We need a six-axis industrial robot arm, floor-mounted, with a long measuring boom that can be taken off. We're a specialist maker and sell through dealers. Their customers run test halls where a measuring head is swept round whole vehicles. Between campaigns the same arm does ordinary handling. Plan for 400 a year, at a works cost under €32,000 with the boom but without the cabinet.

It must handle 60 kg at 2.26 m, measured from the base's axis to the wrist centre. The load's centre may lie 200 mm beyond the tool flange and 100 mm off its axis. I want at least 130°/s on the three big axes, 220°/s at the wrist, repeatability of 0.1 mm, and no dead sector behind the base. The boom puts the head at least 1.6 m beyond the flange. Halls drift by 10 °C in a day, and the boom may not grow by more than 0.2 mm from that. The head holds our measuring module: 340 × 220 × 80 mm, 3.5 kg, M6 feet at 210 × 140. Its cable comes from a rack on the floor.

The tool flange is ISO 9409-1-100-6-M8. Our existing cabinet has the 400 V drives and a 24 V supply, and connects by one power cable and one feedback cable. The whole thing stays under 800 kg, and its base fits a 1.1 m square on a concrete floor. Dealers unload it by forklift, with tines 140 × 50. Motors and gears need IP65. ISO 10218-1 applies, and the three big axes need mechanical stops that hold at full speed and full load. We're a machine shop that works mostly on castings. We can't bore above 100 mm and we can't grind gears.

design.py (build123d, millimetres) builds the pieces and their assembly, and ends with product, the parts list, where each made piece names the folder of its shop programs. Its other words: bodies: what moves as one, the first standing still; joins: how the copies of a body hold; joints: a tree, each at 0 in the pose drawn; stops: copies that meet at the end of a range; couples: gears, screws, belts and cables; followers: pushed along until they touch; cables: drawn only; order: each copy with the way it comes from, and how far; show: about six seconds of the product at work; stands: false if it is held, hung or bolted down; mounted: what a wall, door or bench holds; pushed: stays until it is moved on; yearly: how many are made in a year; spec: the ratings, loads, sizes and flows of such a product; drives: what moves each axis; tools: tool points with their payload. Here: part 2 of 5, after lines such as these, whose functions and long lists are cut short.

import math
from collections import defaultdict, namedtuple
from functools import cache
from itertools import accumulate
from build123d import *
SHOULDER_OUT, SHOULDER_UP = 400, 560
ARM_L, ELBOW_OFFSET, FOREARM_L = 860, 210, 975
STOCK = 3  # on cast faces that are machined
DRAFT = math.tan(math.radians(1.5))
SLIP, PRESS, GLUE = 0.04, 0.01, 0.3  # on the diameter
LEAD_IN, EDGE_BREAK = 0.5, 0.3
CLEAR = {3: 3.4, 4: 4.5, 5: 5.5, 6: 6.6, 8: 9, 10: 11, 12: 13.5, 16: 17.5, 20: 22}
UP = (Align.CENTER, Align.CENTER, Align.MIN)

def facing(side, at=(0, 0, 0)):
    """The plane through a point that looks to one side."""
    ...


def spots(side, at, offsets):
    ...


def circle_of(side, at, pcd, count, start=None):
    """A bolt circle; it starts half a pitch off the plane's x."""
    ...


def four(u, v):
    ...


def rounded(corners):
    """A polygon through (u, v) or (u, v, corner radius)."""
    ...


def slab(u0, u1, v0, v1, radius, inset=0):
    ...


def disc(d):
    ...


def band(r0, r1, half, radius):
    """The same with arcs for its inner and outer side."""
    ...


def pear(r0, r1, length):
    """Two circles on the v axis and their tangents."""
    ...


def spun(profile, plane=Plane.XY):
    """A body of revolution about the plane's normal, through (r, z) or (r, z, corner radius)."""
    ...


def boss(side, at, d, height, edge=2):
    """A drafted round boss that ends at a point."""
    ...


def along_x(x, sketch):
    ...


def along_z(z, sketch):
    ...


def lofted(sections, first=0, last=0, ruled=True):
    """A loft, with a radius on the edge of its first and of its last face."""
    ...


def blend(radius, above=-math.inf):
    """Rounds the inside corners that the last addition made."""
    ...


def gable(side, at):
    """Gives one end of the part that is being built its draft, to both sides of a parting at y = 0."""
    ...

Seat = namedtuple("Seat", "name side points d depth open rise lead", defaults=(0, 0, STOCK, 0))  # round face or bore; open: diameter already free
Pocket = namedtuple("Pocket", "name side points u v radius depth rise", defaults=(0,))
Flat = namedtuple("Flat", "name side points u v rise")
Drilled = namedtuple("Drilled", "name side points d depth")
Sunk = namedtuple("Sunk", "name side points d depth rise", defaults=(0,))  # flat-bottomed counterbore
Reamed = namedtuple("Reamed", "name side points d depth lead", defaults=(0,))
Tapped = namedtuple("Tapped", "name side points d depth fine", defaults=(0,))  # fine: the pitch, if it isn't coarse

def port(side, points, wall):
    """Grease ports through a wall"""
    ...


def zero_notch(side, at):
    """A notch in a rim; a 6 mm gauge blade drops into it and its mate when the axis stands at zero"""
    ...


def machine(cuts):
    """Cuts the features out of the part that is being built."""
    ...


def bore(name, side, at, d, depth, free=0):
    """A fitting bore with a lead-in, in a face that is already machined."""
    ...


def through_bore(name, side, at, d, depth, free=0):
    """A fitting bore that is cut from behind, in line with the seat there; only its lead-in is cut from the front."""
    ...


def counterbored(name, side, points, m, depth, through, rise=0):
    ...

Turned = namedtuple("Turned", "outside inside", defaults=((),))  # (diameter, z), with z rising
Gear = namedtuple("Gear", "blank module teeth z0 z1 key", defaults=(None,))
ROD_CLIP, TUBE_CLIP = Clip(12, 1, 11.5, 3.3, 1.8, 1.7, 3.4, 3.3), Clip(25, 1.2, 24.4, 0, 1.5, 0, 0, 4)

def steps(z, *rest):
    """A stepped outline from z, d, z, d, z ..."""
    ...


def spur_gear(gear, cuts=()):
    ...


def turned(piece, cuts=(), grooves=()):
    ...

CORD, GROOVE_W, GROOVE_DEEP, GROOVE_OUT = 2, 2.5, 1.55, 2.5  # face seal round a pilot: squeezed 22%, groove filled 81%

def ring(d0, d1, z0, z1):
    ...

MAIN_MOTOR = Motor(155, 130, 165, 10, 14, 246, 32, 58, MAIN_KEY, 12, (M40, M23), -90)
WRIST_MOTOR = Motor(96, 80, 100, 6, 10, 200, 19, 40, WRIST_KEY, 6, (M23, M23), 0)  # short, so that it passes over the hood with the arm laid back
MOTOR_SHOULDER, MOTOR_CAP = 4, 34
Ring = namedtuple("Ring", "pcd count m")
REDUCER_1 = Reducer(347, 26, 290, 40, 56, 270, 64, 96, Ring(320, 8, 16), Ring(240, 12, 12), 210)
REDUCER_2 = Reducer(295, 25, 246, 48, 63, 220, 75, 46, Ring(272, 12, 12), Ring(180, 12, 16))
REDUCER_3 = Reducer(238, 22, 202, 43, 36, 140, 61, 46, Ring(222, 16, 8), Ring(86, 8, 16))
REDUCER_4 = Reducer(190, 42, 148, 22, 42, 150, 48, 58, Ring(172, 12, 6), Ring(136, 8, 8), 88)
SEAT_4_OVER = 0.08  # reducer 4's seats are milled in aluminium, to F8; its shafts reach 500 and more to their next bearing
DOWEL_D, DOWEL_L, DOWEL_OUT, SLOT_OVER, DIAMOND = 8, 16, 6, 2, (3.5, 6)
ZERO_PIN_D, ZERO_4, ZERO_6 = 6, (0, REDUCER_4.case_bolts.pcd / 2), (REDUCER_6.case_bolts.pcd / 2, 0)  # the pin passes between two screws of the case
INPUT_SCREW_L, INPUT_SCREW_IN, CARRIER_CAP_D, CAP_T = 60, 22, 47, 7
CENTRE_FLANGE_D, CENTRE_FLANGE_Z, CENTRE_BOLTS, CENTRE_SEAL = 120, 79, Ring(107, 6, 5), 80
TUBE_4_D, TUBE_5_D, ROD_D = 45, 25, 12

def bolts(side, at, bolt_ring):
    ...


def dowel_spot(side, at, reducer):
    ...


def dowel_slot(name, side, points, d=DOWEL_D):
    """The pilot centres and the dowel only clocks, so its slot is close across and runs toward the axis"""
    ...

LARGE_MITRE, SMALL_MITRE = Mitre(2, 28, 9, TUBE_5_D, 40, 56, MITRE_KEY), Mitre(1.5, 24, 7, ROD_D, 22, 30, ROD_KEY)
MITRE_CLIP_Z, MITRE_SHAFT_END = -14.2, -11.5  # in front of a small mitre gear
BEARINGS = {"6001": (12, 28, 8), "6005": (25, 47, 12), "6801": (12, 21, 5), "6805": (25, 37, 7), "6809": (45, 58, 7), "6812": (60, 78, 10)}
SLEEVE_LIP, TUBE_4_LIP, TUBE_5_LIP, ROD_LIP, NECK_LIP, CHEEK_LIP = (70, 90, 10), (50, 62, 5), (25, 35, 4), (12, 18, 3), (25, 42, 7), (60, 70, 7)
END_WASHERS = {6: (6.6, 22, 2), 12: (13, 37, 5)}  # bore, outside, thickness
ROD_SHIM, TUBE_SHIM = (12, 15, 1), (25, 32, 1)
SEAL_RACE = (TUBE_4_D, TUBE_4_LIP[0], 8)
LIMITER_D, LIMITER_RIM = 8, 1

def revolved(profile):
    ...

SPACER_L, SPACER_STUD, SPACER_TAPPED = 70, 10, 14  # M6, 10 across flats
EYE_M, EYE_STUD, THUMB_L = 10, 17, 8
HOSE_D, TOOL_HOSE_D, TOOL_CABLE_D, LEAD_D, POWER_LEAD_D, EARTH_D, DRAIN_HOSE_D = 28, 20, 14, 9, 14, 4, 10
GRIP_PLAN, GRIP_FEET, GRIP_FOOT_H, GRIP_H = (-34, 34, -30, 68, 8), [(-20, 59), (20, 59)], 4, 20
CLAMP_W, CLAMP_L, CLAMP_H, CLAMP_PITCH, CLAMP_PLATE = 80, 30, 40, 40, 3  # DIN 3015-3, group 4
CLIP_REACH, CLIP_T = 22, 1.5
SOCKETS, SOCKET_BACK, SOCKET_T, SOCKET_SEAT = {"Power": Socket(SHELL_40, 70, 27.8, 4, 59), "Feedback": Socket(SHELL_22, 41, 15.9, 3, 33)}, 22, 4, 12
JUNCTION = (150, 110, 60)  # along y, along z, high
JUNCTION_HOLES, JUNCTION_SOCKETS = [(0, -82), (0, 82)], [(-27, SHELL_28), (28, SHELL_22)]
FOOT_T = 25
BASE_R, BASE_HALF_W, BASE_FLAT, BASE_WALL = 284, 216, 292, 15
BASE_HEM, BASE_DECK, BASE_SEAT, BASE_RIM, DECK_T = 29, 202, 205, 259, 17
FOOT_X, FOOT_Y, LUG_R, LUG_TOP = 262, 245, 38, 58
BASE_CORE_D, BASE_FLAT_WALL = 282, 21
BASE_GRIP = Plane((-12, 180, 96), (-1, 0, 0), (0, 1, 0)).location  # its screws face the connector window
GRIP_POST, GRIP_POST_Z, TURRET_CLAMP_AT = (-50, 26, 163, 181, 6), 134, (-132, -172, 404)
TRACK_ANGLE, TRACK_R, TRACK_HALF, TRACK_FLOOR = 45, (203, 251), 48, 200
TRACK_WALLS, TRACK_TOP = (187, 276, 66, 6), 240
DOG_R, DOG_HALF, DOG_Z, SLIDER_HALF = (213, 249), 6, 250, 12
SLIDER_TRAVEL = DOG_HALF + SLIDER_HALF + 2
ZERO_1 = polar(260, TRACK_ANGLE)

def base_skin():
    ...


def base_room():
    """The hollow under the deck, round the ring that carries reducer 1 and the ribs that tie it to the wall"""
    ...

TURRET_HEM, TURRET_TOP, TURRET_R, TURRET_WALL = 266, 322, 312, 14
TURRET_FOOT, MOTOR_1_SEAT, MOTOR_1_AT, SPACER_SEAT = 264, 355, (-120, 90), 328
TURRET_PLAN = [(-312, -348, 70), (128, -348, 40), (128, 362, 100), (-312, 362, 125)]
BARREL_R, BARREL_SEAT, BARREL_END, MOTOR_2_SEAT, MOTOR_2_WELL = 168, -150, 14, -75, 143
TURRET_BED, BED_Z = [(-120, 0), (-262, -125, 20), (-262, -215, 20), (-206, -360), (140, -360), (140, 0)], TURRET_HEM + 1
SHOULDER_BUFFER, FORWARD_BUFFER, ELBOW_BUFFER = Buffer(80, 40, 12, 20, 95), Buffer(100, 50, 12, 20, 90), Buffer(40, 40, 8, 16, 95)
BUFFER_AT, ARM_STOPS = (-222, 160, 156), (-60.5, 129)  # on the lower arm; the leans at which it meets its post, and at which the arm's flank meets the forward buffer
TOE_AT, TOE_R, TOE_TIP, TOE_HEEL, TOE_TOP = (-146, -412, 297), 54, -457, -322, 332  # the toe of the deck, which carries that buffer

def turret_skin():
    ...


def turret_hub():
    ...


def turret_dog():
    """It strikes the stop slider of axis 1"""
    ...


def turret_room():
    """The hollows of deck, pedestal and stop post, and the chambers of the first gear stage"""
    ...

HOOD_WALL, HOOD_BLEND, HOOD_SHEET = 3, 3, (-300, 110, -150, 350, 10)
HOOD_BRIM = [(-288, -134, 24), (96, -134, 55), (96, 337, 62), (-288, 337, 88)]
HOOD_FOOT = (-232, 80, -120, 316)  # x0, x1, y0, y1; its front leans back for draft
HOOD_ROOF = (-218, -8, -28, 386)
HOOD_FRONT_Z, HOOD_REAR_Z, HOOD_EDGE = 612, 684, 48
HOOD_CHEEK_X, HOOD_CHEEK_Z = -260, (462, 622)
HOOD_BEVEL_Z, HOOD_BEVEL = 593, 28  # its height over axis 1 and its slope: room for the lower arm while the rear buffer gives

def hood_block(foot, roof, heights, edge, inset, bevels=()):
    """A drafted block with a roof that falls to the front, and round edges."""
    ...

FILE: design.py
@cache
def hood_body(inset):
    bevel = Plane((0, 0, HOOD_BEVEL_Z), z_dir=(0, *polar(1, 90 + HOOD_BEVEL)))
    with BuildPart() as body:
        add(hood_block(HOOD_FOOT, HOOD_ROOF, (HOOD_FRONT_Z, HOOD_REAR_Z), HOOD_EDGE, inset, [bevel]))
        add(hood_block((HOOD_CHEEK_X - 10, -120, -108, 236), (HOOD_CHEEK_X, -130, -30, 292), HOOD_CHEEK_Z, 16, inset))
        fillet([e for e in body.edges(Select.NEW) if e.center().Z > TURRET_TOP], HOOD_BLEND + inset)
        extrude(along_z(TURRET_TOP + HOOD_WALL - inset, slab(*HOOD_SHEET)), amount=-30, dir=(0, 0, 1))
        fillet(body.faces().filter_by(Axis.Z).sort_by(Axis.Z)[-1].inner_wires()[0].edges(), HOOD_BLEND + inset)
    return body.part


ARM_OUT, ARM_CREASE, ARM_PARTING, ARM_SKIRT, ARM_ELBOW_FACE = -284, -238, -222, -155, -170
ARM_REST = -80  # flat on which it lies for milling
ARM_STATIONS = (170, 320, 520, 720)
ARM_FACE_WIDTHS = (150, 98, 80, 78, 80, 86)  # half widths: shoulder hub, the stations, elbow hub
ARM_FULL_WIDTHS = (171, 146, 128, 110, 99, 97)
ARM_INNER = ((140, -70), (730, -171))  # z, x on the slanted inner face
ARM_ROOM = [(130, 128, -86), (320, 110, -117), (520, 92, -151), (770, 80, -194)]  # z, half width, inner x
ARM_WALL, ARM_DISH, ARM_DISH_R, ARM_POCKET, ARM_POCKET_R = 15, -256, 116, -221, 57
ARM_WINDOWS = ((90, 262), (640, 756))  # z to z, for the hoses
ARM_WINDOW_W = 76
ARM_PADS = [(-60, 290), (-60, 668), (22, 450)]  # y, z
HUB_BOSSES = (14, 25)  # degrees below the front
HUB_LUG, HUB_LUG_W = [(162, -2), (192, 35), (160, 41)], 38  # the wedge that they stand on: radius and angle
# The stops of axis 3: a lug on the arm's inner face carries two buffers, which ears on the elbow meet at these bends
STOP_LUG_X, STOP_LUG_Z, STOP_LUG_W, ELBOW_STOPS = -144, ARM_L - 152, 60, (-3, 168)
ELBOW_SQUEEZE = 8  # so many degrees further on, an ear lies square to its buffer, at half of its height


def arm_outline(widths, x_at, inset=0):
    """Points round the arm, seen from its side: two hubs and flowing flanks."""
    r0, *flank, r1 = (w - inset for w in widths)
    half = [polar(r0, a) for a in range(-90, 1, 30)] + list(zip(flank, ARM_STATIONS))
    half += [(u, ARM_L + v) for u, v in (polar(r1, a) for a in range(0, 91, 30))]
    return [Vector(x_at(z), y, z) for y, z in half[::-1] + [(-u, v) for u, v in half[1:-1]]]


def arm_beam():
    """Outer face, broad chamfer, drafted sides and slanted inner face, with round edges between them."""
    face, crease = arm_outline(ARM_FACE_WIDTHS, lambda z: ARM_OUT), arm_outline(ARM_FULL_WIDTHS, lambda z: ARM_CREASE, 0.8)
    parting, inner = arm_outline(ARM_FULL_WIDTHS, lambda z: ARM_PARTING), arm_outline(ARM_FULL_WIDTHS, arm_inner_x, 5)
    knots = [0, *accumulate((b - a).length for a, b in zip(parting, parting[1:] + parting[:1]))]

    def wire(points):
        return Wire([Edge.make_spline(points, periodic=True, parameters=knots)])

    def toward(points, others, length):
        return [p + (q - p).normalized() * length for p, q in zip(points, others)]

    def corner_band(before, corner, after):
        return [before, [(a + c * 2 + b) / 4 for a, c, b in zip(before, corner, after)], after]

    first = corner_band(arm_outline(ARM_FACE_WIDTHS, lambda z: ARM_OUT, 8), face, toward(face, crease, 10))
    second = corner_band(toward(crease, face, 14), crease, toward(crease, parting, 12))
    third = corner_band(toward(inner, parting, 11), inner, arm_outline(ARM_FULL_WIDTHS, arm_inner_x, 15))
    bands = [first, [first[-1], second[0]], second, [second[-1], parting], [parting, third[0]], third]
    skin = [f for rows in bands for f in Shell.make_loft([wire(points) for points in rows]).faces()]
    return Solid(Shell([*skin, Face(wire(first[0])), Face(wire(third[-1]))]))


def arm_inner_x(z):
    (z0, x0), (z1, x1) = ARM_INNER
    return x0 + (x1 - x0) * (z - z0) / (z1 - z0)


def arm_haunch():
    """The room that the arm leaves for the barrel, seen from the front."""
    return Plane.XZ * rounded([(ARM_SKIRT + 1, -200), (ARM_SKIRT + 1, 112, 12), (ARM_REST, 140), (ARM_REST, 260), (0, 260), (0, -200)])


@cache
def arm_skin():
    axis = facing("+X")
    with BuildPart() as body:
        add(arm_beam())
        add(boss("+X", (ARM_ELBOW_FACE + STOCK, 0, ARM_L), 152, 50))
        add(spun([(0, CARRIER_3_X + STOCK), (65, CARRIER_3_X + STOCK, 3), (67, ARM_ELBOW_FACE + 5), (0, ARM_ELBOW_FACE + 5)], facing("+X", (0, 0, ARM_L))), mode=Mode.SUBTRACT)
        add(boss("+Y", BUFFER_AT, SHOULDER_BUFFER.d + 4, 62))
        add(lofted([along_x(ARM_PARTING + way * HUB_LUG_W / 2, rounded([(*polar(r - abs(way), 180 + a), 4) for r, a in HUB_LUG])) for way in (-1, 0, 1)]))
        add([boss("-Y", (ARM_PARTING, -184, 0), 26, 22, 4).rotate(Axis.X, a) for a in HUB_BOSSES])
        add(lofted([along_x(x, slab(-STOP_LUG_W / 2, STOP_LUG_W / 2, STOP_LUG_Z - ELBOW_BUFFER.d / 2 - grow, STOP_LUG_Z + ELBOW_BUFFER.d / 2 + grow / 8, 4))
                    for x, grow in ((STOP_LUG_X + ELBOW_BUFFER.d / 2, 0), (ARM_ELBOW_FACE - 6, 10))]))
        add([boss("-X", (ARM_OUT - 8, y, z), 28, 20, 3) for y, z in ARM_PADS])
        add(spun([(0, ARM_SKIRT), (BARREL_R + 9, ARM_SKIRT, 3), (BARREL_R + 13, 0), (0, 0)], axis.rotated((180, 0, 0))), mode=Mode.SUBTRACT)  # notch round the barrel
        extrude(arm_haunch(), amount=200, both=True, mode=Mode.SUBTRACT)
        add(lofted([along_x(x, pear(ARM_DISH_R + grow, 30 + grow, 150)) for x, grow in ((ARM_DISH - STOCK, 4), (ARM_OUT - 2, 18))], first=5), mode=Mode.SUBTRACT)
        add(spun([(0, -218), (151, -218, 5), (154, ARM_SKIRT + 5), (0, ARM_SKIRT + 5)], axis), mode=Mode.SUBTRACT)  # shroud of reducer 2
    return body.part


def arm_well():
    """The well for the bolts under the elbow cover"""
    return spun([(0, ARM_POCKET - STOCK), (ARM_POCKET_R, ARM_POCKET - STOCK, 3), (ARM_POCKET_R, ARM_OUT), (ARM_POCKET_R - 2, ARM_OUT - 50), (0, ARM_OUT - 50)], facing("+X", (0, 0, ARM_L)))


def arm_windows():
    """The two hose windows; their prints carry the core."""
    return [lofted([along_x(x, slab(-ARM_WINDOW_W / 2, ARM_WINDOW_W / 2, max(z0, 150), z1, 34, inset)) for x, inset in ((ARM_DISH - 1, 0), (ARM_OUT - 36, 3))]) for z0, z1 in ARM_WINDOWS]


@cache
def arm_room():
    """The hollow of the arm with its windows."""
    x0, sections = ARM_OUT + ARM_WALL, []
    for z, w, x1 in ARM_ROOM:
        flat = min(w - 12, 68)
        sections.append(along_z(z, rounded([(x0, -flat, 8), (ARM_CREASE + 8, -w, 12), (x1, -w + 2, 10), (x1, w - 2, 10), (ARM_CREASE + 8, w, 12), (x0, flat, 8)])))
    with BuildPart() as room:
        loft(sections)
        add(spun([(0, -300), (166, -300), (166, -175), (BARREL_R + 22, -165), (BARREL_R + 25, 0), (0, 0)], facing("+X").rotated((180, 0, 0))), mode=Mode.SUBTRACT)
        for window in arm_windows():
            add(window)
    return room.part


ELBOW_HALF_W, ELBOW_PARTING, ELBOW_FRONT, ELBOW_BACK, ELBOW_TOP = 120, -68, 168, 55, 330
ELBOW_BARREL_R, ELBOW_RIM, ELBOW_SEAT, MOTOR_3_SEAT = 130, -165, -130, -60
CARRIER_2_X, CARRIER_3_X = BARREL_SEAT - REDUCER_2.out_z, ELBOW_SEAT - REDUCER_3.out_z
APRON = ((-106, 66), (-48, ELBOW_FRONT))  # y, z of its lip and its shoulder
GEARBOX_FLOOR, GEARBOX_ROOF, GEARBOX_MOUTH, GEARBOX_HALF_W = 73, 133, 112, 98


def elbow_outline(x, inset):
    (y0, z0), (y1, _) = APRON
    front, back, top = ELBOW_FRONT + 5 - inset, ELBOW_BACK - 7 + inset, ELBOW_TOP + 3 - inset
    return along_x(x, rounded([(y0 - 4 + inset, z0 - 2 + inset, 5), (66 + inset, z0 - 2 + inset, 12), (84 + inset, back, 12), (top, back, 30), (top, front, 16), (y1 + inset, front, 34)]))


def elbow_ear(way, bend):
    face = (STOP_LUG_W + ELBOW_BUFFER.high) / 2
    sections = [along_x(x, rounded([(way * (face - grow), -100), (way * (face - grow), -170 - grow, 4), (way * (face + 22 + grow), -170 - grow, 12), (way * (face + 56 + grow), -58)]))
                for x, grow in ((ELBOW_RIM + 4, 0), (ELBOW_PARTING, 2))]
    return lofted(sections).rotate(Axis.X, way * ELBOW_SQUEEZE - bend)


@cache
def elbow_skin():
    (y0, z0), (y1, z1) = APRON
    with BuildPart() as body:
        loft([elbow_outline(-ELBOW_HALF_W, 1.5), elbow_outline(ELBOW_PARTING, 0), elbow_outline(ELBOW_HALF_W, 4)], ruled=True)
        fillet([e for f in body.faces().filter_by(Axis.X) for e in f.edges()], 4)
        bay = [along_x(x, rounded([(y0 - 14 - g, z0 - 46), (110 + g, z0 - 46), (82 + g, 76, 12), (82 + g, z1 - 14 + g, 16), (y1 + 14 - g, z1 - 14 + g, 22)])) for x, g in ((ELBOW_PARTING, 0), (ELBOW_HALF_W + 2, 5))]
        add(lofted(bay), mode=Mode.SUBTRACT)
        for way in (-1, 1):
            extrude(rounded([(way * 70, ELBOW_TOP + 16), (way * 136, ELBOW_TOP - 50), (way * 136, ELBOW_TOP + 16)]), amount=200, dir=(0, 0, 1), mode=Mode.SUBTRACT)
        axis = facing("+X").rotated((180, 0, 0))
        add(spun([(0, ELBOW_RIM), (ELBOW_BARREL_R - 2, ELBOW_RIM, 3), (ELBOW_BARREL_R + 0.5, ELBOW_PARTING), (102, ELBOW_PARTING + 3), (100, MOTOR_3_SEAT + STOCK), (0, MOTOR_3_SEAT + STOCK)], axis))
        add([elbow_ear(way, bend) for way, bend in zip((1, -1), ELBOW_STOPS)])
        add(spun([(0, -84), (97.5, -84, 3), (99, ELBOW_SEAT - STOCK), (121, ELBOW_SEAT - STOCK), (122, ELBOW_RIM - 5), (0, ELBOW_RIM - 5)], axis), mode=Mode.SUBTRACT)  # room for reducer 3
    return body.part


@cache
def elbow_room():
    """The gear chamber and its mouth"""
    with BuildPart() as room:
        add(lofted([along_z(z, slab(-GEARBOX_HALF_W, GEARBOX_HALF_W, 99, ELBOW_TOP - 12, 44)) for z in (GEARBOX_FLOOR, GEARBOX_ROOF)], 6, 6))
        with Locations((0, ELBOW_OFFSET, GEARBOX_ROOF - 10)):
            Cylinder(GEARBOX_MOUTH / 2, 70, align=UP)
    return room.part


FOREARM_ROOT, FOREARM_END, FOREARM_FLANGE_D, FOREARM_WALL = 154, 695, 222, 9
FOREARM_ROWS = [(84, 173), (71, 200), (62, 250), (58, 330), (54, 450), (51, 560), (53, 605), (68, 645), (93, 678)]  # r, z


@cache
def forearm_skin():
    low, high, rim = FOREARM_ROOT - STOCK, FOREARM_END + STOCK, FOREARM_FLANGE_D / 2 + STOCK
    with BuildPart() as body:
        with BuildSketch(Plane.XZ):
            with BuildLine():
                Spline(FOREARM_ROWS)
                Polyline(FOREARM_ROWS[-1], (94, high + 2), (0, high + 2), (0, low - 3), (rim, low - 3), (rim, ELBOW_FRONT + 2), FOREARM_ROWS[0])
            make_face()
        revolve()
        gable("+Z", (0, 0, high + 1))
        gable("-Z", (0, 0, low - 1.5))
    return body.part


@cache
def forearm_room():
    """The hollow for the shafts"""
    wall = [(r - FOREARM_WALL, z) for r, z in FOREARM_ROWS[1:-2]] + [(55, 645), (70, 668)]
    with BuildPart() as room:
        with BuildSketch(Plane.XZ):
            with BuildLine():
                Spline(wall)
                Polyline(wall[-1], (70, FOREARM_END + 50), (0, FOREARM_END + 52), (0, FOREARM_ROOT - 51), (26.5, FOREARM_ROOT - 50), (26.5, 174), (62, 177), (65, 184), wall[0])
            make_face()
        revolve()
    return room.part


WRIST_ROOT, WRIST_FLANGE_D, WRIST_FLANGE_TOP = -235, 160, -218
WRIST_NECK = [(56, -213, 6), (39, -178, 50), (39, -30)]  # r, z
KNUCKLE_R, KNUCKLE_HALF_W, KNUCKLE_TOP = 55, 50, 41


@cache
def wrist_skin():
    r, w = WRIST_FLANGE_D / 2, KNUCKLE_HALF_W
    with BuildPart() as body:
        add(spun([(0, -w - 4), (KNUCKLE_R, -w - 4, 6), (KNUCKLE_R, w + 4, 6), (0, w + 4)], facing("+X")))
        for side, at in (("+X", (w + 3.5, 0, 0)), ("-X", (-w - 3.5, 0, 0)), ("+Z", (0, 0, KNUCKLE_TOP + STOCK))):
            gable(side, at)
        add(spun([(0, WRIST_ROOT - 5), (r, WRIST_ROOT - 5), (r, WRIST_FLANGE_TOP + 1, 3), *WRIST_NECK, (0, -30)]))
        blend(8)
        add(lofted([Plane.XZ.offset(-y) * slab(-10, 10, WRIST_ROOT - 8, WRIST_FLANGE_TOP - 1, 3, inset) for y, inset in ((r - 4, 0), (ZERO_4[1] + 8, 1))]))  # lug for the zero pin
        gable("-Z", (0, 0, WRIST_ROOT - 3.5))
    return body.part


def wrist_room():
    """The way of the shafts through the neck"""
    return spun([(0, WRIST_ROOT - 41), (20, WRIST_ROOT - 40), (20, -207), (25, -195, 10), (25, -96, 5), (18, -84), (18, KNUCKLE_R + 35), (0, KNUCKLE_R + 36)])


FORK_GAP, LEFT_FACE, RIGHT_FACE, CROSS_UP = 53, -92, 78, 96
LEFT_CHEEK, RIGHT_CHEEK = (62, 45), (82, 34)  # radii round axis 5 and round the upper cross shaft
BRIDGE_R, NOSE_R, NOSE_END = 38, 67, 142


def cheek(radii, inner, outer):
    """One cheek of the fork, with draft on both faces from its middle."""
    way, reach = math.copysign(1, outer), radii[0] + 5
    lean = way * DRAFT * reach
    with BuildPart() as body:
        extrude(along_x(-120, pear(*radii, CROSS_UP)), amount=240, dir=(1, 0, 0))
        wedge = [(inner, 0), (inner + lean, -reach), (outer + way * 2, -reach), (outer + way * 2 + lean, 0), (outer + way * 2, reach), (inner + lean, reach)]
        extrude(along_z(-100, rounded(wedge)), amount=300, dir=(0, 0, 1), mode=Mode.INTERSECT)
    return body.part


@cache
def fork_skin():
    with BuildPart() as body:
        add(spun([(0, -80), (BRIDGE_R, -80), (BRIDGE_R, 60, 20), (RIGHT_CHEEK[1] - 3, 76), (0, 76)], facing("+X", (0, 0, CROSS_UP))))
        add(spun([(0, 70), (24, 70), (NOSE_R, 112, 25), (NOSE_R, NOSE_END + 5), (0, NOSE_END + 5)]))
        blend(6)
        add([cheek(LEFT_CHEEK, -FORK_GAP, LEFT_FACE), cheek(RIGHT_CHEEK, FORK_GAP, RIGHT_FACE)])
        gable("+Z", (0, 0, NOSE_END + 3.5))
    return body.part


def fork_room():
    """The cored wells of the upper mitre gears"""
    with BuildPart() as room:
        add(spun([(0, 80), (18, 80), (18, 123, 4), (42, 123, 4), (42, NOSE_END + 50), (0, NOSE_END + 52)]))
        add(spun([(0, LEFT_FACE - 46), (27, LEFT_FACE - 45), (27, -53, 3), (16, -53, 3), (16, 58, 12), (0, 58)], facing("+X", (0, 0, CROSS_UP))))
    return room.part


# ---------------------------------------------------------------- base
HOOP_X, HOOP_T, HOOP_BOLTS_Z, HOOP_BACK = 172, 40, (102, 152), 22
HOOP_OUTSIDE = [(0, 52), (172, 52, 12), (204, 80, 12), (204, 232, 20), (0, 232)]  # out from the base, z
HOOP_INSIDE = [(HOOP_BACK, 68, 10), (165, 68, 10), (188, 87, 10), (188, 216, 4), (HOOP_BACK, 216, 10)]  # level on top over a tine's full width
HOOP_CUTS = [Flat("seat", "-X", [(0, 142, HOOP_T / 2)], HOOP_T + 4, 184, 2),
             Drilled("bolts", "-X", [(0, z, HOOP_T / 2) for z in HOOP_BOLTS_Z], CLEAR[16], HOOP_BACK + 1),
             Drilled("way for the driver", "+X", [(204, z, HOOP_T / 2) for z in HOOP_BOLTS_Z], 25, 22)]
FOOT_PLAN, ANCHORS = (-62, 168, -60, 60, 8), [(62, -36), (62, 36), (122, 0)]
FOOT_DOWEL, FOOT_DOWEL_OUT = (12, 30), 23  # each foot is pinned to its plate
PANEL_Z, PANEL_W, PANEL_H, PANEL_T = 112, 276, 146, 6
PANEL_SCREWS = [(u, v) for u in (-128, 0, 128) for v in (-64, 64)]
CONNECTORS, EARTH_AT = {"Power": (BASE_GRIP.position.X, PANEL_Z - BASE_GRIP.position.Z), "Feedback": (-84, -20)}, (-100, 36)
BOARD_AT, BOARD_W, BOARD_H, BOARD_T, STANDOFF_L, STANDOFF_D = (70, 0), 76, 84, 1.6, 14, 4.2
BOARD_HOLES, BOARD_CORNER = four(33, 37), 5
BOARD_HEADERS = {"J1": (-26, 4), "J2": (26, 23), "J3": (26, 0), "J4": (2, -28)}  # cabinet, encoder 1, encoder 2, arm
# The base is open to the air through the sleeve of axis 1, so a cover seals the board against the connector plate, with a grommet over each header
BOARD_COVER_W, BOARD_COVER_L, BOARD_COVER_H, BOARD_COVER_T, BOARD_COVER_CORNER = 89, 106, 30, 3, 12
BOARD_GAP, BOARD_SEAL_OUT, BOARD_COVER_SCREWS = 1, 3.75, four(30, 50)
GROMMET_HOLE, GROMMET_D, GROMMET_LIP_D, GROMMET_IN, GROMMET_OUT = 16.5, 21, 19, 2, 5
BOARD_ROOM = Pocket("room", "-Z", [(0, 0, 0)], BOARD_W + 2 * BOARD_GAP, BOARD_H + 2 * BOARD_GAP, BOARD_CORNER + BOARD_GAP, BOARD_COVER_H - BOARD_COVER_T)
GROMMET_HOLES = Drilled("grommets", "+Z", spots("+Z", (0, 0, BOARD_COVER_H), BOARD_HEADERS.values()), GROMMET_HOLE, BOARD_COVER_T + 1)
BOARD_COVER_CUTS = [BOARD_ROOM, GROMMET_HOLES, Tapped("plate", "-Z", [(u, v, 0) for u, v in BOARD_COVER_SCREWS], 3, 8)]
BOARD_COVER_BOLTS = spots("+Z", (*BOARD_AT, PANEL_T), BOARD_COVER_SCREWS)
CONNECTOR_SCREWS = {name: spots("+Z", (*CONNECTORS[name], PANEL_T), four(size.holes, size.holes)) for name, size in SOCKETS.items()}
STANDOFFS = [(BOARD_AT[0] + u, BOARD_AT[1] + v) for u, v in BOARD_HOLES]
PANEL_AT = (0, BASE_FLAT, PANEL_Z)
FEET = four(FOOT_X, FOOT_Y)
FOOT_DOWELS = [(x, y, FOOT_T) for x, y in four(FOOT_X + FOOT_DOWEL_OUT, FOOT_Y)]
FLAT_Z = (BASE_HEM + BASE_DECK) / 2
PAN_T, PAN_SCREWS = 2, four(150, BASE_FLAT - 10) + four(*polar(BASE_R - 8, 14))  # the pan stays on for life: all service is by the connector window
DRAIN_WALL = 16
DRAIN_PORT = port("+X", [(BASE_HALF_W + 8.5, 215, 100)], DRAIN_WALL)
CRUSH_D, CRUSH_WALL, CRUSH_L, CRUSH_OUT, SADDLE_L, SADDLE_Z, CRUSH_ROOM = 33.7, 3.2, 100, 224, 16, 206, 58
CRUSH_FOOT = (CRUSH_OUT - CRUSH_D / 2) * math.tan(math.radians(TRACK_ANGLE - SLIDER_TRAVEL - SLIDER_HALF)) - CRUSH_L
CRUSH_CUTS = [Drilled("screw", "+X", [(CRUSH_D / 2, 0, SADDLE_L / 2)], CLEAR[6], CRUSH_D + 1)]
SLIDER_PLAY, SLIDER_H, LEDGE_R, KEEPER_Z, KERB_R, KERB_W, KERB_HALF = 0.3, 64, 212, 238, 195, 20, 32  # the play lies between milled faces
LEDGE_H = KEEPER_Z - TRACK_FLOOR - 2 * SLIDER_PLAY
KEEPER_SCREWS, KEEPER = [polar(KERB_R, a) for a in (-24, 0, 24)], Pos(0, 0, KEEPER_Z) * Rot(0, 0, TRACK_ANGLE)


def at_tubes(along, z):
    """A point of each crush tube, from its foot; one lies along y, the other along x."""
    return [(CRUSH_OUT, CRUSH_FOOT + along, z), (CRUSH_FOOT + along, CRUSH_OUT, z)]


def tube_pockets(name, start, length, floor):
    sizes = (CRUSH_ROOM, length)
    return [Pocket(name, "+Z", [at], *size, 11, TRACK_TOP - floor) for at, size in zip(at_tubes(start + length / 2, TRACK_TOP), (sizes, sizes[::-1]))]


TRACK_CUTS = [*tube_pockets("room to fold", SADDLE_L, CRUSH_L - SADDLE_L, TRACK_FLOOR), *tube_pockets("saddle", 0, 2 * SADDLE_L, SADDLE_Z),
              Tapped("crush tubes", "+Z", at_tubes(SADDLE_L / 2, SADDLE_Z), 6, 13),
              Tapped("keeper", "+Z", [(KEEPER * Pos(at)).position for at in KEEPER_SCREWS], 6, 11)]
BASE_CUTS = [
    Seat("feet", "-Z", [(x, y, FOOT_T) for x, y in FEET], 2 * LUG_R + 4),
    Seat("reducer face", "+Z", [(0, 0, BASE_SEAT)], 360, open=BASE_CORE_D - 6),
    bore("reducer pilot", "+Z", (0, 0, BASE_SEAT), REDUCER_1.body, 29, BASE_CORE_D - 4),
    Tapped("reducer", "+Z", bolts("+Z", (0, 0, BASE_SEAT), REDUCER_1.case_bolts), 16, 32),
    Sunk("foot bolt faces", "+Z", [(x, y, LUG_TOP) for x, y in FEET], 38, 0, 2),
    Drilled("foot bolts", "+Z", [(x, y, LUG_TOP) for x, y in FEET], CLEAR[20], LUG_TOP - FOOT_T + STOCK + 1),
    *[cut for side, y in (("-Y", -BASE_FLAT), ("+Y", BASE_FLAT)) for cut in (
        Flat("flat", side, [(0, y, FLAT_Z)], 2 * BASE_HALF_W + 4, BASE_DECK - BASE_HEM + 4, 6),
        Tapped("hoops", side, [(way * HOOP_X, y, z) for way in (-1, 1) for z in HOOP_BOLTS_Z], 16, 32))],
    Pocket("window", "+Y", [PANEL_AT], 232, 108, 12, 34),
    Sunk("lead grip faces", "+Y", [(BASE_GRIP * Pos(at)).position for at in GRIP_FEET], 18, 0, 3),
    Tapped("lead grip", "+Y", [(BASE_GRIP * Pos(at)).position for at in GRIP_FEET], 6, 20),
    DRAIN_PORT,
    Reamed("foot dowels", "-Z", FOOT_DOWELS, FOOT_DOWEL[0], FOOT_DOWEL[1] / 2 + 2),
    Reamed("zero pin", "+Z", [(*ZERO_1, TRACK_TOP)], ZERO_PIN_D, 12),
    Tapped("pan", "-Z", [(x, y, BASE_HEM) for x, y in PAN_SCREWS], 5, 10),
    Tapped("connector plate", "+Y", spots("+Y", PANEL_AT, PANEL_SCREWS), 6, 13)]

Plate = namedtuple("Plate", "outline thick holes cuts", defaults=((),))  # cut from sheet; holes: (diameter, points)
FOOT_PLATE = Plate(slab(*FOOT_PLAN), FOOT_T, [], [Tapped("base", "+Z", [(0, 0, FOOT_T)], 20, FOOT_T + 1), Drilled("anchors", "+Z", spots("+Z", (0, 0, FOOT_T), ANCHORS), CLEAR[20], FOOT_T + 1),
                                                  Reamed("dowel", "+Z", [(FOOT_DOWEL_OUT, 0, FOOT_T)], FOOT_DOWEL[0], FOOT_DOWEL[1] / 2)])
BASE_PAN = Plate((disc(2 * BASE_R - 4) + slab(*[way * size for size in (BASE_HALF_W + 7, BASE_FLAT - 2) for way in (-1, 1)], 30)).face(), PAN_T, [(CLEAR[5], PAN_SCREWS)])
CONNECTOR_PLATE = Plate(slab(-PANEL_W / 2, PANEL_W / 2, -PANEL_H / 2, PANEL_H / 2, 6), PANEL_T, [(CLEAR[6], PANEL_SCREWS), *[(math.ceil(size.plug.thread) + 1, [CONNECTORS[name]]) for name, size in SOCKETS.items()]],
                        [*[Drilled(name + " socket", "+Z", CONNECTOR_SCREWS[name], CLEAR[size.screw], PANEL_T + 1) for name, size in SOCKETS.items()],
                         Drilled("board cover", "+Z", BOARD_COVER_BOLTS, CLEAR[3], PANEL_T + 1),
                         Tapped("earth", "+Z", [(*EARTH_AT, PANEL_T)], 6, PANEL_T + 1),
                         Reamed("standoffs", "+Z", spots("+Z", (0, 0, PANEL_T), STANDOFFS), STANDOFF_D, PANEL_T + 2)])
STOP_KEEPER = Plate(band(KERB_R - 9, LEDGE_R - 2, KERB_HALF - 2, 4), 3, [(CLEAR[6], KEEPER_SCREWS)])


def track_outline():
    return band(*TRACK_R, TRACK_HALF, 12).rotate(Axis.Z, TRACK_ANGLE)


def kerb_line():
    return Edge.make_circle(KERB_R, start_angle=TRACK_ANGLE - KERB_HALF, end_angle=TRACK_ANGLE + KERB_HALF)


def slider_outline():
    return band(TRACK_R[0] + SLIDER_PLAY, TRACK_R[1] - SLIDER_PLAY, SLIDER_HALF, 3)


def break_edges(thick):
    """Breaks the cut edges of the sheet that is being built. It is too large to tumble, so they are brushed"""
    rims = [f for f in faces() if f.area < thick * f.outer_wire().length / 2]
    chamfer([e for e in edges() if sum(e in f.edges() for f in rims) == 1], EDGE_BREAK)


def flat_piece(plate, brushed=False):
    with BuildPart() as part:
        extrude(plate.outline, amount=plate.thick, dir=(0, 0, 1))
        if brushed:
            break_edges(plate.thick)
        for d, points in plate.holes:
            with Locations(points):
                Hole(d / 2)
        machine(plate.cuts)
    return part.part


def make_foot_plate():
    return flat_piece(FOOT_PLATE)


def make_base_pan():
    return flat_piece(BASE_PAN, brushed=True)


def make_base():
    with BuildPart() as base:
        add(base_skin())
        add(base_room(), mode=Mode.SUBTRACT)
        extrude(along_z(TRACK_FLOOR, track_outline()), amount=SLIDER_H, mode=Mode.SUBTRACT)
        with BuildSketch(Plane.XY.offset(KEEPER_Z)):
            SlotArc(kerb_line(), KERB_W)
        extrude(amount=STOCK, mode=Mode.SUBTRACT)
        machine(BASE_CUTS + TRACK_CUTS)
    return base.part


def make_stop_slider():
    with BuildPart() as slider:
        extrude(slider_outline(), amount=SLIDER_H)
        with Locations((0, 0, LEDGE_H)):
            Cylinder(LEDGE_R, SLIDER_H, align=UP, mode=Mode.SUBTRACT)
    return slider.part


def make_stop_keeper():
    return flat_piece(STOP_KEEPER)


def make_crush_tube():
    with BuildPart() as tube:
        add(ring(CRUSH_D - 2 * CRUSH_WALL, CRUSH_D, 0, CRUSH_L))
        machine(CRUSH_CUTS)
    return tube.part


def make_fork_hoop():
    with BuildPart() as hoop:
        extrude(rounded(HOOP_OUTSIDE), amount=HOOP_T)
        extrude(rounded(HOOP_INSIDE), amount=HOOP_T, mode=Mode.SUBTRACT)
        machine(HOOP_CUTS)
    return hoop.part


def make_connector_plate():
    return flat_piece(CONNECTOR_PLATE)


def board_outline(out=0):
    return slab(-BOARD_W / 2, BOARD_W / 2, -BOARD_H / 2, BOARD_H / 2, BOARD_CORNER, -out)


def make_encoder_board():
    return flat_piece(Plate(board_outline(), BOARD_T, [(3.2, BOARD_HOLES)]))


def board_cover_outline():
    return slab(-BOARD_COVER_W / 2, BOARD_COVER_W / 2, -BOARD_COVER_L / 2, BOARD_COVER_L / 2, BOARD_COVER_CORNER)

def make_board_cover():
    with BuildPart() as cover:
        extrude(board_cover_outline(), amount=BOARD_COVER_H, dir=(0, 0, 1))
        extrude(board_outline(BOARD_SEAL_OUT + GROOVE_W / 2) - board_outline(BOARD_SEAL_OUT - GROOVE_W / 2), amount=GROOVE_DEEP, dir=(0, 0, 1), mode=Mode.SUBTRACT)
        machine(BOARD_COVER_CUTS)
    return cover.part


def make_board_seal():
    with BuildPart() as seal:
        with BuildSketch(facing("+X", (0, -BOARD_H / 2 - BOARD_SEAL_OUT, 0))):
            Circle(CORD / 2)
        sweep(path=board_outline(BOARD_SEAL_OUT).outer_wire())
    return seal.part


def make_grommet():
    """Drawn as its lead stretches it."""
    lead, neck, lip, rim, inside = LEAD_D / 2, GROMMET_HOLE / 2, GROMMET_LIP_D / 2, GROMMET_D / 2, -BOARD_COVER_T
    with BuildPart() as grommet:
        add(spun([(lead, inside - GROMMET_IN), (neck - 1, inside - GROMMET_IN), (lip, inside), (neck, inside), (neck, 0), (rim, 0), (rim, 1), (lead + 1, GROMMET_OUT), (lead, GROMMET_OUT)]))
    return grommet.part


# ---------------------------------------------------------------- turret
CARRIER_1_Z = BASE_SEAT + REDUCER_1.out_z
SLEEVE_D, SLEEVE_BORE, SLEEVE_L, SLEEVE_FLANGE, SLEEVE_T, SLEEVE_BOLTS = 70, 62, 155, 96, 5, Ring(84, 4, 4)
SLEEVE_SEAT, SLEEVE_SEAL, TURRET_SUNK = TURRET_TOP - 2, SLEEVE_D - 3, 15
TURRET_BOLTS = [p for p in bolts("+Z", (0, 0, TURRET_TOP), REDUCER_1.out_bolts) if max(abs(p.X - MOTOR_1_AT[0]), abs(p.Y - MOTOR_1_AT[1])) > 85]
HOOD_SCREWS = [(-279, -60), (-279, 130), (-250, 300), (76, 310), (87, 150), (87, -66), (48, -123), (-166, -125)]
SPACERS_AT = [(x, y, SPACER_SEAT) for x, y in GRIP_FEET]  # they carry the upper lead grip, so that the leads twist over 460
SKIRT_CLIP_AT, SKIRT_CLIP_LEAN = (TURRET_PLAN[0][0] + 2, -130, 280), -30


def shoulder(x):
    return x, -SHOULDER_OUT, SHOULDER_UP


TURRET_PORTS = [port("+Z", [(58, 58, TURRET_TOP), (10, -82, TURRET_TOP)], 15), port("+X", circle_of("+X", shoulder(MOTOR_2_SEAT), 184, 2, 0), 24)]  # in and out
TURRET_CUTS = [
    *TURRET_PORTS,
    Seat("hub face", "-Z", [(0, 0, TURRET_FOOT)], 290, open=190),
    bore("carrier pilot", "-Z", (0, 0, TURRET_FOOT), REDUCER_1.out, CARRIER_1_Z - TURRET_FOOT, 190),
    Seat("gear chamber", "-Z", [(0, 0, CARRIER_1_Z)], 204, 35, 184, 0),
    Seat("gear chamber roof", "-Z", [(0, 0, CARRIER_1_Z + 35 + STOCK)], 204),
    dowel_slot("dowel slot", "-Z", dowel_spot("-Z", (0, 0, CARRIER_1_Z), REDUCER_1)),
    Flat("motor 1 face", "+Z", [(*MOTOR_1_AT, MOTOR_1_SEAT)], 160, 160, STOCK),
    bore("motor 1 pilot", "+Z", (*MOTOR_1_AT, MOTOR_1_SEAT), MAIN_MOTOR.pilot, 12, 120),
    Tapped("motor 1", "+Z", circle_of("+Z", (*MOTOR_1_AT, MOTOR_1_SEAT), MAIN_MOTOR.pcd, 4), 10, 14),
    Seat("sleeve face", "+Z", [(0, 0, SLEEVE_SEAT)], SLEEVE_FLANGE + 1, 0, 0, 6),
    through_bore("sleeve", "+Z", (0, 0, SLEEVE_SEAT), SLEEVE_D, 13)[0],
    Seat("sleeve seal", "+Z", [(0, 0, SLEEVE_SEAT)], SLEEVE_D + 2 * GROOVE_W, GROOVE_DEEP, SLEEVE_D - 4, 0),
    Tapped("sleeve", "+Z", bolts("+Z", (0, 0, SLEEVE_SEAT), SLEEVE_BOLTS), 4, 8),
    *counterbored("carrier bolts", "+Z", TURRET_BOLTS, 12, TURRET_SUNK, TURRET_TOP - CARRIER_1_Z + 1, MOTOR_1_SEAT - TURRET_TOP),
    Tapped("hose clamp", "+Z", [TURRET_CLAMP_AT], 8, 15),
    Tapped("forward buffer", "toe", [TOE_AT], FORWARD_BUFFER.m, FORWARD_BUFFER.stud + 3),
    Seat("spacer faces", "+Z", SPACERS_AT, 20),
    Tapped("spacers", "+Z", SPACERS_AT, 6, SPACER_STUD + 1.5),
    Reamed("zero pin", "-Z", [(*ZERO_1, BED_Z)], ZERO_PIN_D, TURRET_TOP - BED_Z + 1),
    Seat("clip seat", "-X", [SKIRT_CLIP_AT], 56),
    Tapped("clip", "-X", spots("-X", SKIRT_CLIP_AT, [polar(CLIP_REACH / 2, SKIRT_CLIP_LEAN + 90)]), 8, TURRET_WALL + 2),
    Tapped("hood", "+Z", spots("+Z", (0, 0, TURRET_TOP), HOOD_SCREWS), 6, 17),
    Seat("reducer 2 face", "-X", [shoulder(BARREL_SEAT)], 2 * BARREL_R + 2, open=236),
    bore("reducer 2 pilot", "-X", shoulder(BARREL_SEAT), REDUCER_2.body, REDUCER_2.below + 1, 228),
    zero_notch("-X", Vector(shoulder(BARREL_SEAT)) - (0, BARREL_R, 0)),
    Tapped("reducer 2", "-X", bolts("-X", shoulder(BARREL_SEAT), REDUCER_2.case_bolts), 12, 24),
    Seat("motor 2 face", "+X", [shoulder(MOTOR_2_SEAT)], 214, open=126),
    *through_bore("motor 2 pilot", "+X", shoulder(MOTOR_2_SEAT), MAIN_MOTOR.pilot, 26),
    Tapped("motor 2", "+X", circle_of("+X", shoulder(MOTOR_2_SEAT), MAIN_MOTOR.pcd, 4), 10, 14)]

SEAL_SEAT = 8.5  # in the centre gear; the lip runs on a hardened track of the sleeve, whose nose leads it on
CABLE_SLEEVE = Turned([(SLEEVE_D - 3, -SLEEVE_L), *steps(6 - SLEEVE_L, SLEEVE_D - SLIP, 0, SLEEVE_FLANGE, SLEEVE_T)], [(SLEEVE_BORE + 2, -SLEEVE_L), *steps(4 - SLEEVE_L, SLEEVE_BORE, 0), (SLEEVE_BORE + 6, SLEEVE_T)])
CABLE_SLEEVE_CUTS = [Drilled("screws", "+Z", bolts("+Z", (0, 0, SLEEVE_T), SLEEVE_BOLTS), CLEAR[4], SLEEVE_T + 1)]
CENTRE_GEAR = Gear(Turned(steps(-3, 195, 19), steps(-3, CENTRE_FLANGE_D, 0, 76, SEAL_SEAT, 90, 19)), 3, 63, -3, 19)
CENTRE_GEAR_CUTS = counterbored("screws", "+Z", bolts("+Z", (0, 0, CENTRE_GEAR.z1), CENTRE_BOLTS), 5, 8, 20)
HOOD_CUTS = [Drilled("screws", "-Z", spots("+Z", (0, 0, TURRET_TOP), HOOD_SCREWS), LIMITER_D + 0.8, HOOD_WALL + 1),
             Pocket("hose notch", "-Y", [(-72, HOOD_BRIM[0][1], 392)], 150, 204, 28, 66)]  # open below, so the hood lifts off over the hoses and motor 1 gets air


def pinion(motor, module, teeth, z0, z1, hub):
    """A pinion whose hub bears on the motor shaft's shoulder, with room for the end screw"""
    seat = motor.reach + 1
    inside = steps(MOTOR_SHOULDER, motor.shaft + SLIP / 2, seat) + (steps(seat, END_WASHERS[motor.end_screw][1] + 4, z1) if z1 > seat else [])
    return Gear(Turned(steps(MOTOR_SHOULDER, hub, z0, module * (teeth + 2), z1), inside), module, teeth, z0, z1, motor.key)


MAIN_PINION = pinion(MAIN_MOTOR, 3, 37, 50, 75, 56)


def make_turret():
    with BuildPart() as turret:
        add([turret_skin(), turret_hub()])
        add(turret_room(), mode=Mode.SUBTRACT)
        add(turret_dog())
        machine(TURRET_CUTS)
    return turret.part


def make_cable_sleeve():
    return turned(CABLE_SLEEVE, CABLE_SLEEVE_CUTS)


def make_centre_gear():
    return spur_gear(CENTRE_GEAR, CENTRE_GEAR_CUTS)


def make_main_pinion():
    return spur_gear(MAIN_PINION)


def make_hood():
    with BuildPart() as hood:
        add(hood_body(0))
        add(hood_body(HOOD_WALL), mode=Mode.SUBTRACT)
        extrude(along_z(TURRET_TOP, slab(*HOOD_SHEET, -5) - rounded(HOOD_BRIM)), amount=2 * HOOD_WALL, both=True, mode=Mode.SUBTRACT)
        machine(HOOD_CUTS)
    return hood.part


def make_buffer(size):
    return revolved([(0, -size.stud), (size.m / 2, -size.stud), (size.m / 2, 0), (size.d / 2, 0), (size.d / 2, size.high, size.high / 10), (0, size.high)])


def make_hood_sleeve():
    """It takes the screw's force past the plastic."""
    return revolved([(3.2, 0), (LIMITER_D / 2, 0), (LIMITER_D / 2, HOOD_WALL), (6, HOOD_WALL), (6, HOOD_WALL + LIMITER_RIM), (3.2, HOOD_WALL + LIMITER_RIM)])


# ---------------------------------------------------------------- lower arm
ARM_SUNK, COVER_T, ELBOW_COVER_X = 17, 2, ARM_OUT + 6
SHOULDER_COVER_D, ELBOW_COVER_D = 222, 138
SHOULDER_COVER_SCREWS, ELBOW_COVER_SCREWS = [polar(98, a) for a in (30, 150, 210, 330)], [polar(63, a) for a in (45, 135, 225, 315)]
CLAMP_AT, ARM_PAD_X = (ARM_DISH, 0, 130), ARM_OUT - 6
UPPER_CLAMP_AT = (ARM_OUT + 2, 0, 778)  # it holds the hoses clear of the upper window, and aims them at axis 3
ARM_EARTH_AT = (-179, 0, STOP_LUG_Z)  # inside, behind the upper window
ELBOW_BUFFERS = {side: (STOP_LUG_X, way * STOP_LUG_W / 2, STOP_LUG_Z) for side, way in (("+Y", 1), ("-Y", -1))}
ARM_CUTS = [
    Seat("earth face", "-X", [ARM_EARTH_AT], 44, 0, 0, 9),
    Tapped("earth", "-X", [ARM_EARTH_AT], 6, 10),
    zero_notch("+X", (ARM_SKIRT, -BARREL_R, 0)),
    Reamed("zero pin", "+Z", [(STOP_LUG_X, 0, STOP_LUG_Z + ELBOW_BUFFER.d / 2 + 1)], ZERO_PIN_D, ELBOW_BUFFER.d + 8),
    *[Tapped("elbow buffer", side, [at], ELBOW_BUFFER.m, ELBOW_BUFFER.stud + 2) for side, at in ELBOW_BUFFERS.items()],
    Seat("shoulder eye", "-X", [(ARM_DISH, 0, 0)], 90, 40, 0, ARM_DISH - ARM_PAD_X + STOCK),
    Seat("dish", "-X", [(ARM_DISH, 0, 0)], SHOULDER_COVER_D + 4, open=86),
    Pocket("clamp seat", "-X", [(ARM_DISH - STOCK, 0, CLAMP_AT[2] - 3)], CLAMP_L + 16, CLAMP_W + 6, 8, STOCK, 4),
    *counterbored("carrier 2 bolts", "-X", bolts("-X", (ARM_DISH, 0, 0), REDUCER_2.out_bolts), REDUCER_2.out_bolts.m, ARM_SUNK, 40),
    Tapped("shoulder cover", "-X", spots("-X", (ARM_DISH, 0, 0), SHOULDER_COVER_SCREWS), 5, 10),
    Tapped("clamp", "-X", [CLAMP_AT], 8, 18),
    Seat("upper clamp seat", "-X", [UPPER_CLAMP_AT], CLAMP_W + 8),
    Tapped("upper clamp", "-X", [UPPER_CLAMP_AT], 8, 15),
    Seat("pads", "-X", [(ARM_PAD_X, y, z) for y, z in ARM_PADS], 32, 0, 0, 2),
    Tapped("pads", "-X", [(ARM_PAD_X, y, z) for y, z in ARM_PADS], 8, 18),
    Seat("cover recess", "-X", [(ARM_OUT, 0, ARM_L)], ELBOW_COVER_D + 2, ELBOW_COVER_X - ARM_OUT, 100, 0),
    Seat("well floor", "-X", [(ARM_POCKET, 0, ARM_L)], 2 * ARM_POCKET_R - 2),
    Seat("elbow eye", "-X", [(ARM_POCKET, 0, ARM_L)], CARRIER_CAP_D + 5, 35, 0, 0),  # the way to the carrier's cap
    Drilled("carrier 3 bolts", "-X", bolts("-X", (ARM_POCKET, 0, ARM_L), REDUCER_3.out_bolts), CLEAR[REDUCER_3.out_bolts.m], 40),
    Tapped("elbow cover", "-X", spots("-X", (ELBOW_COVER_X, 0, ARM_L), ELBOW_COVER_SCREWS), 5, 10),
    Seat("shroud floor", "+X", [(CARRIER_2_X + 5, 0, 0)], 250, 0, 0, 2),
    bore("carrier 2 pilot", "+X", (CARRIER_2_X + 5, 0, 0), REDUCER_2.out, 5, 86),
    dowel_slot("dowel slot 2", "+X", dowel_spot("+X", (CARRIER_2_X, 0, 0), REDUCER_2)),
    Seat("elbow face", "+X", [(ARM_ELBOW_FACE, 0, ARM_L)], 156),
    bore("carrier 3 pilot", "+X", (ARM_ELBOW_FACE, 0, ARM_L), REDUCER_3.out, ARM_ELBOW_FACE - CARRIER_3_X, 116),
    Seat("carrier 3 face", "+X", [(CARRIER_3_X, 0, ARM_L)], 120, open=48),
    dowel_slot("dowel slot 3", "+X", dowel_spot("+X", (CARRIER_3_X, 0, ARM_L), REDUCER_3)),
    Tapped("buffer", "+Y", [BUFFER_AT], SHOULDER_BUFFER.m, SHOULDER_BUFFER.stud + 3)]
SHOULDER_COVER = Plate(disc(SHOULDER_COVER_D), COVER_T, [(CLEAR[5], SHOULDER_COVER_SCREWS)])
ELBOW_COVER = Plate(disc(ELBOW_COVER_D), COVER_T, [(CLEAR[5], ELBOW_COVER_SCREWS)])


def make_lower_arm():
    with BuildPart() as arm:
        add(arm_skin())
        add([arm_room(), arm_well()], mode=Mode.SUBTRACT)
        machine(ARM_CUTS)
    return arm.part


def make_shoulder_cover():
    return flat_piece(SHOULDER_COVER)


def make_elbow_cover():
    return flat_piece(ELBOW_COVER)


# ---------------------------------------------------------------- elbow and forearm
# The gears grow toward the forearm, so each pinion passes clear of those before its own
TRANSFER_MODULE, TRANSFER_TEETH, PINION_TEETH, TRANSFER_W = 2, {4: 43, 5: 38, 6: 33}, {4: 26, 5: 30, 6: 35}, 12
TRANSFER_REACH = {n: TRANSFER_MODULE * (teeth + PINION_TEETH[n]) / 2 for n, teeth in TRANSFER_TEETH.items()}
TRANSFER_Z = {4: 118, 5: 100, 6: 84}
MOTOR_ANGLE = {4: 150, 5: 30, 6: 270}
WRIST_MOTORS = {n: Vector(*polar(TRANSFER_REACH[n], a), ELBOW_BACK) + (0, ELBOW_OFFSET, 0) for n, a in MOTOR_ANGLE.items()}
FOREARM_BOLTS = Ring(205, 12, 8)
FOREARM_DOWEL = Vector(FOREARM_BOLTS.pcd / 2, 0, FOREARM_ROOT)
BRACKET_X, JUNCTION_AT = 2 - ELBOW_HALF_W, (ELBOW_HALF_W - 2, 190, 108)
BRACKET_T, BRACKET_SCREWS = 6, [(250, 92), (250, 122)]  # y, z
TAB_Y, TAB_Z, TAB_H, TAB_SCREW = 296, (186, 272), 56, 34  # the bracket's folded tab, which carries the hose clamp behind axis 3
TAB_CLAMP_AT = (TAB_Y, sum(TAB_Z) / 2, TAB_SCREW)
EYE_AT, APRON_HOLES = (5, 74, ELBOW_FRONT + 2), [(x, 54, ELBOW_FRONT + 4) for x in (-16, 20, 56)]
ELBOW_PORTS = [port("+X", [(MOTOR_3_SEAT, -90, 0), (MOTOR_3_SEAT, 0, 90)], 24),  # reducer 3
               port("-X", [(-ELBOW_HALF_W, 170, 106)], ELBOW_HALF_W - GEARBOX_HALF_W), port("+Y", [(0, ELBOW_TOP + 1, 106)], 13)]  # transfer gears
ELBOW_CUTS = [
    *ELBOW_PORTS,
    Seat("reducer 3 face", "-X", [(ELBOW_SEAT, 0, 0)], REDUCER_3.flange + 2, open=190),
    bore("reducer 3 pilot", "-X", (ELBOW_SEAT, 0, 0), REDUCER_3.body, REDUCER_3.below + 1, 186),
    Tapped("reducer 3", "-X", bolts("-X", (ELBOW_SEAT, 0, 0), REDUCER_3.case_bolts), 8, 16),
    Pocket("bracket seat", "-X", [(-ELBOW_HALF_W, 262, 130)], 116, 76, 8, 2),
    Tapped("bracket", "-X", [(BRACKET_X, y, z) for y, z in BRACKET_SCREWS], 8, 12),
    Seat("motor 3 face", "+X", [(MOTOR_3_SEAT, 0, 0)], 206, open=126),
    *through_bore("motor 3 pilot", "+X", (MOTOR_3_SEAT, 0, 0), MAIN_MOTOR.pilot, 26),
    Tapped("motor 3", "+X", circle_of("+X", (MOTOR_3_SEAT, 0, 0), MAIN_MOTOR.pcd, 4), 10, 14),
    Pocket("junction box seat", "+X", [Vector(JUNCTION_AT) + (2, 0, 0)], JUNCTION[1] + 4, JUNCTION[0] + 32, 8, 2),
    Tapped("junction box", "+X", spots("+X", JUNCTION_AT, JUNCTION_HOLES), 5, 10),
    Seat("forearm recess", "+Z", [(0, ELBOW_OFFSET, ELBOW_FRONT)], FOREARM_FLANGE_D, ELBOW_FRONT - FOREARM_ROOT, GEARBOX_MOUTH - 4, 5),
    Seat("eye bolt face", "+Z", [EYE_AT], 31),
    Tapped("eye bolt", "+Z", [EYE_AT], EYE_M, EYE_STUD + 7),
    Tapped("equipment", "+Z", APRON_HOLES, 8, 20),
    Tapped("forearm", "+Z", bolts("+Z", (0, ELBOW_OFFSET, FOREARM_ROOT), FOREARM_BOLTS), 8, 13),
    Reamed("forearm dowel", "+Z", [FOREARM_DOWEL + (0, ELBOW_OFFSET, 0)], DOWEL_D, DOWEL_L - DOWEL_OUT),
    Reamed("zero pin", "-Z", [(STOP_LUG_X, 0, 1 - ELBOW_BARREL_R)], ZERO_PIN_D, 9),
    Pocket("face of motors 4 and 5", "-Z", [(0, 263, ELBOW_BACK - 7)], 270, 150, 12, 7),
    Pocket("face of motor 6", "-Z", [(0, 146, ELBOW_BACK - 7)], 100, 108, 6, 7),
    bore("wrist motor pilots", "-Z", list(WRIST_MOTORS.values()), WRIST_MOTOR.pilot, GEARBOX_FLOOR - ELBOW_BACK + 2),
    Tapped("wrist motors", "-Z", [p for at in WRIST_MOTORS.values() for p in circle_of("-Z", at, WRIST_MOTOR.pcd, 4)], 6, 12)]
TAB_ROOT = TAB_Y - 2 * BRACKET_T
BRACKET_PLAN = [(TAB_ROOT, TAB_Z[1]), (252, TAB_Z[1], 22), (246, 190, 40), (230, 150, 20), (230, 78, 8), (274, 78, 8), (274, TAB_Z[0], 4), (TAB_ROOT, TAB_Z[0])]
BRACKET_CUTS = [Tapped("hose clamp", "+X", [TAB_CLAMP_AT], 8, BRACKET_T + 1)]

FOREARM_FACE, FOREARM_SEAL = ELBOW_FRONT, 130
# The retainer keeps the outer tube's bearing in the forearm, and carries its lip seal
RETAINER_D, RETAINER_T, RETAINER_SEAT, RETAINER_SEAL, RETAINER_SCREWS = 92, 7, FOREARM_ROOT + 4, 60, Ring(80, 4, 5)
RETAINER_Z = RETAINER_SEAT - RETAINER_T
RETAINER = Turned(steps(RETAINER_Z, RETAINER_D - 2 * SLIP, RETAINER_SEAT), steps(RETAINER_Z, TUBE_4_LIP[1], RETAINER_Z + TUBE_4_LIP[2], 55, RETAINER_SEAT))
RETAINER_CUTS = [Drilled("screws", "-Z", bolts("-Z", (0, 0, RETAINER_Z), RETAINER_SCREWS), CLEAR[5], RETAINER_T + 1)]
FOREARM_CUTS = [
    Seat("root face", "-Z", [(0, 0, FOREARM_ROOT)], FOREARM_FLANGE_D + 10, 0, 48, 5),
    bore("retainer", "-Z", (0, 0, FOREARM_ROOT), RETAINER_D, RETAINER_SEAT - FOREARM_ROOT, 48),
    bore("bearing seat", "-Z", (0, 0, RETAINER_SEAT), BEARINGS["6809"][1] - PRESS, BEARINGS["6809"][2], 48),
    Tapped("retainer", "-Z", bolts("-Z", (0, 0, RETAINER_SEAT), RETAINER_SCREWS), 5, 11),
    Drilled("root bolts", "-Z", bolts("-Z", (0, 0, FOREARM_ROOT), FOREARM_BOLTS), CLEAR[8], 19),
    dowel_slot("dowel slot", "-Z", [FOREARM_DOWEL]),
    Seat("reducer 4 face", "+Z", [(0, 0, FOREARM_END)], 192, 0, 136, 4),
    bore("reducer 4 pilot", "+Z", (0, 0, FOREARM_END), REDUCER_4.body + SEAT_4_OVER, REDUCER_4.below + 1, 136),
    Tapped("reducer 4", "+Z", bolts("+Z", (0, 0, FOREARM_END), REDUCER_4.case_bolts), 6, 14),
    Reamed("zero pin", "+Z", [(*ZERO_4, FOREARM_END)], ZERO_PIN_D, 12)]
FOREARM_NECK_D = 174  # the face for the bolt heads ends here

# The three concentric shafts, along the forearm. The middle tube runs in three bearings, and steadies the rod half way, so both stay well under their whirling speed
TUBE_4_BORE, TUBE_5_BORE = 33, 16
# The steady bush goes in on the rod, between two snap rings. Two O-rings centre it in the tube's bore as drawn, take up its scatter, and keep it from turning there.
BUSH_L, BUSH_CORD, BUSH_RINGS = 20, 1.5, (4, 16)
STEADY_BUSH = Turned(steps(0, TUBE_5_BORE - 0.4, BUSH_L), steps(0, ROD_D + SLIP, BUSH_L))
BUSH_GROOVES = [(TUBE_5_BORE - 1.6 * BUSH_CORD, z - 1, z + 1) for z in BUSH_RINGS]
TUBE_5_SHANK, TUBE_5_FLOAT = TUBE_5_D - SLIP / 2, 0.8  # it is located in the wrist, and slides in its lowest bearing as the forearm warms
GEAR_4_TOP, GEAR_5_TOP = RETAINER_SEAT - SEAL_RACE[2], 121
TUBE_4_Z = (GEAR_5_TOP + TUBE_CLIP.thick + TUBE_5_FLOAT, FOREARM_END + 20)
GEAR_4_CLIP_Z, TUBE_5_LIP_Z = TUBE_4_Z[0] + 4, TUBE_4_Z[0] + BEARINGS["6805"][2] + TUBE_5_LIP[2] + 0.5
TUBE_5_Z = (TRANSFER_Z[6] + TRANSFER_W + ROD_SHIM[2], FOREARM_L - SMALL_MITRE.back - ROD_SHIM[2])
ROD_Z, ROD_CLIPS = (TRANSFER_Z[6] - 9, FOREARM_L + MITRE_SHAFT_END), (TRANSFER_Z[6] - 7, FOREARM_L + MITRE_CLIP_Z)
NECK_BEARING_TOP = -LARGE_MITRE.back - TUBE_SHIM[2]
NECK_BEARING_Z = NECK_BEARING_TOP - BEARINGS["6005"][2]
ROOT_BEARING_Z = FOREARM_END + REDUCER_4.out_z + 5
TUBE_CLIPS = (ROOT_BEARING_Z - TUBE_SHIM[2] - TUBE_CLIP.thick, FOREARM_L + NECK_BEARING_Z - TUBE_CLIP.thick, GEAR_5_TOP, TRANSFER_Z[5] - TUBE_CLIP.thick)
NECK_LIP_Z, ROD_LIP_Z, BUSH_Z = NECK_BEARING_Z - NECK_LIP[2] - 3, TUBE_5_Z[0] + BEARINGS["6801"][2] + ROD_LIP[2] + 0.5, (sum(TUBE_5_Z) - BUSH_L) // 2
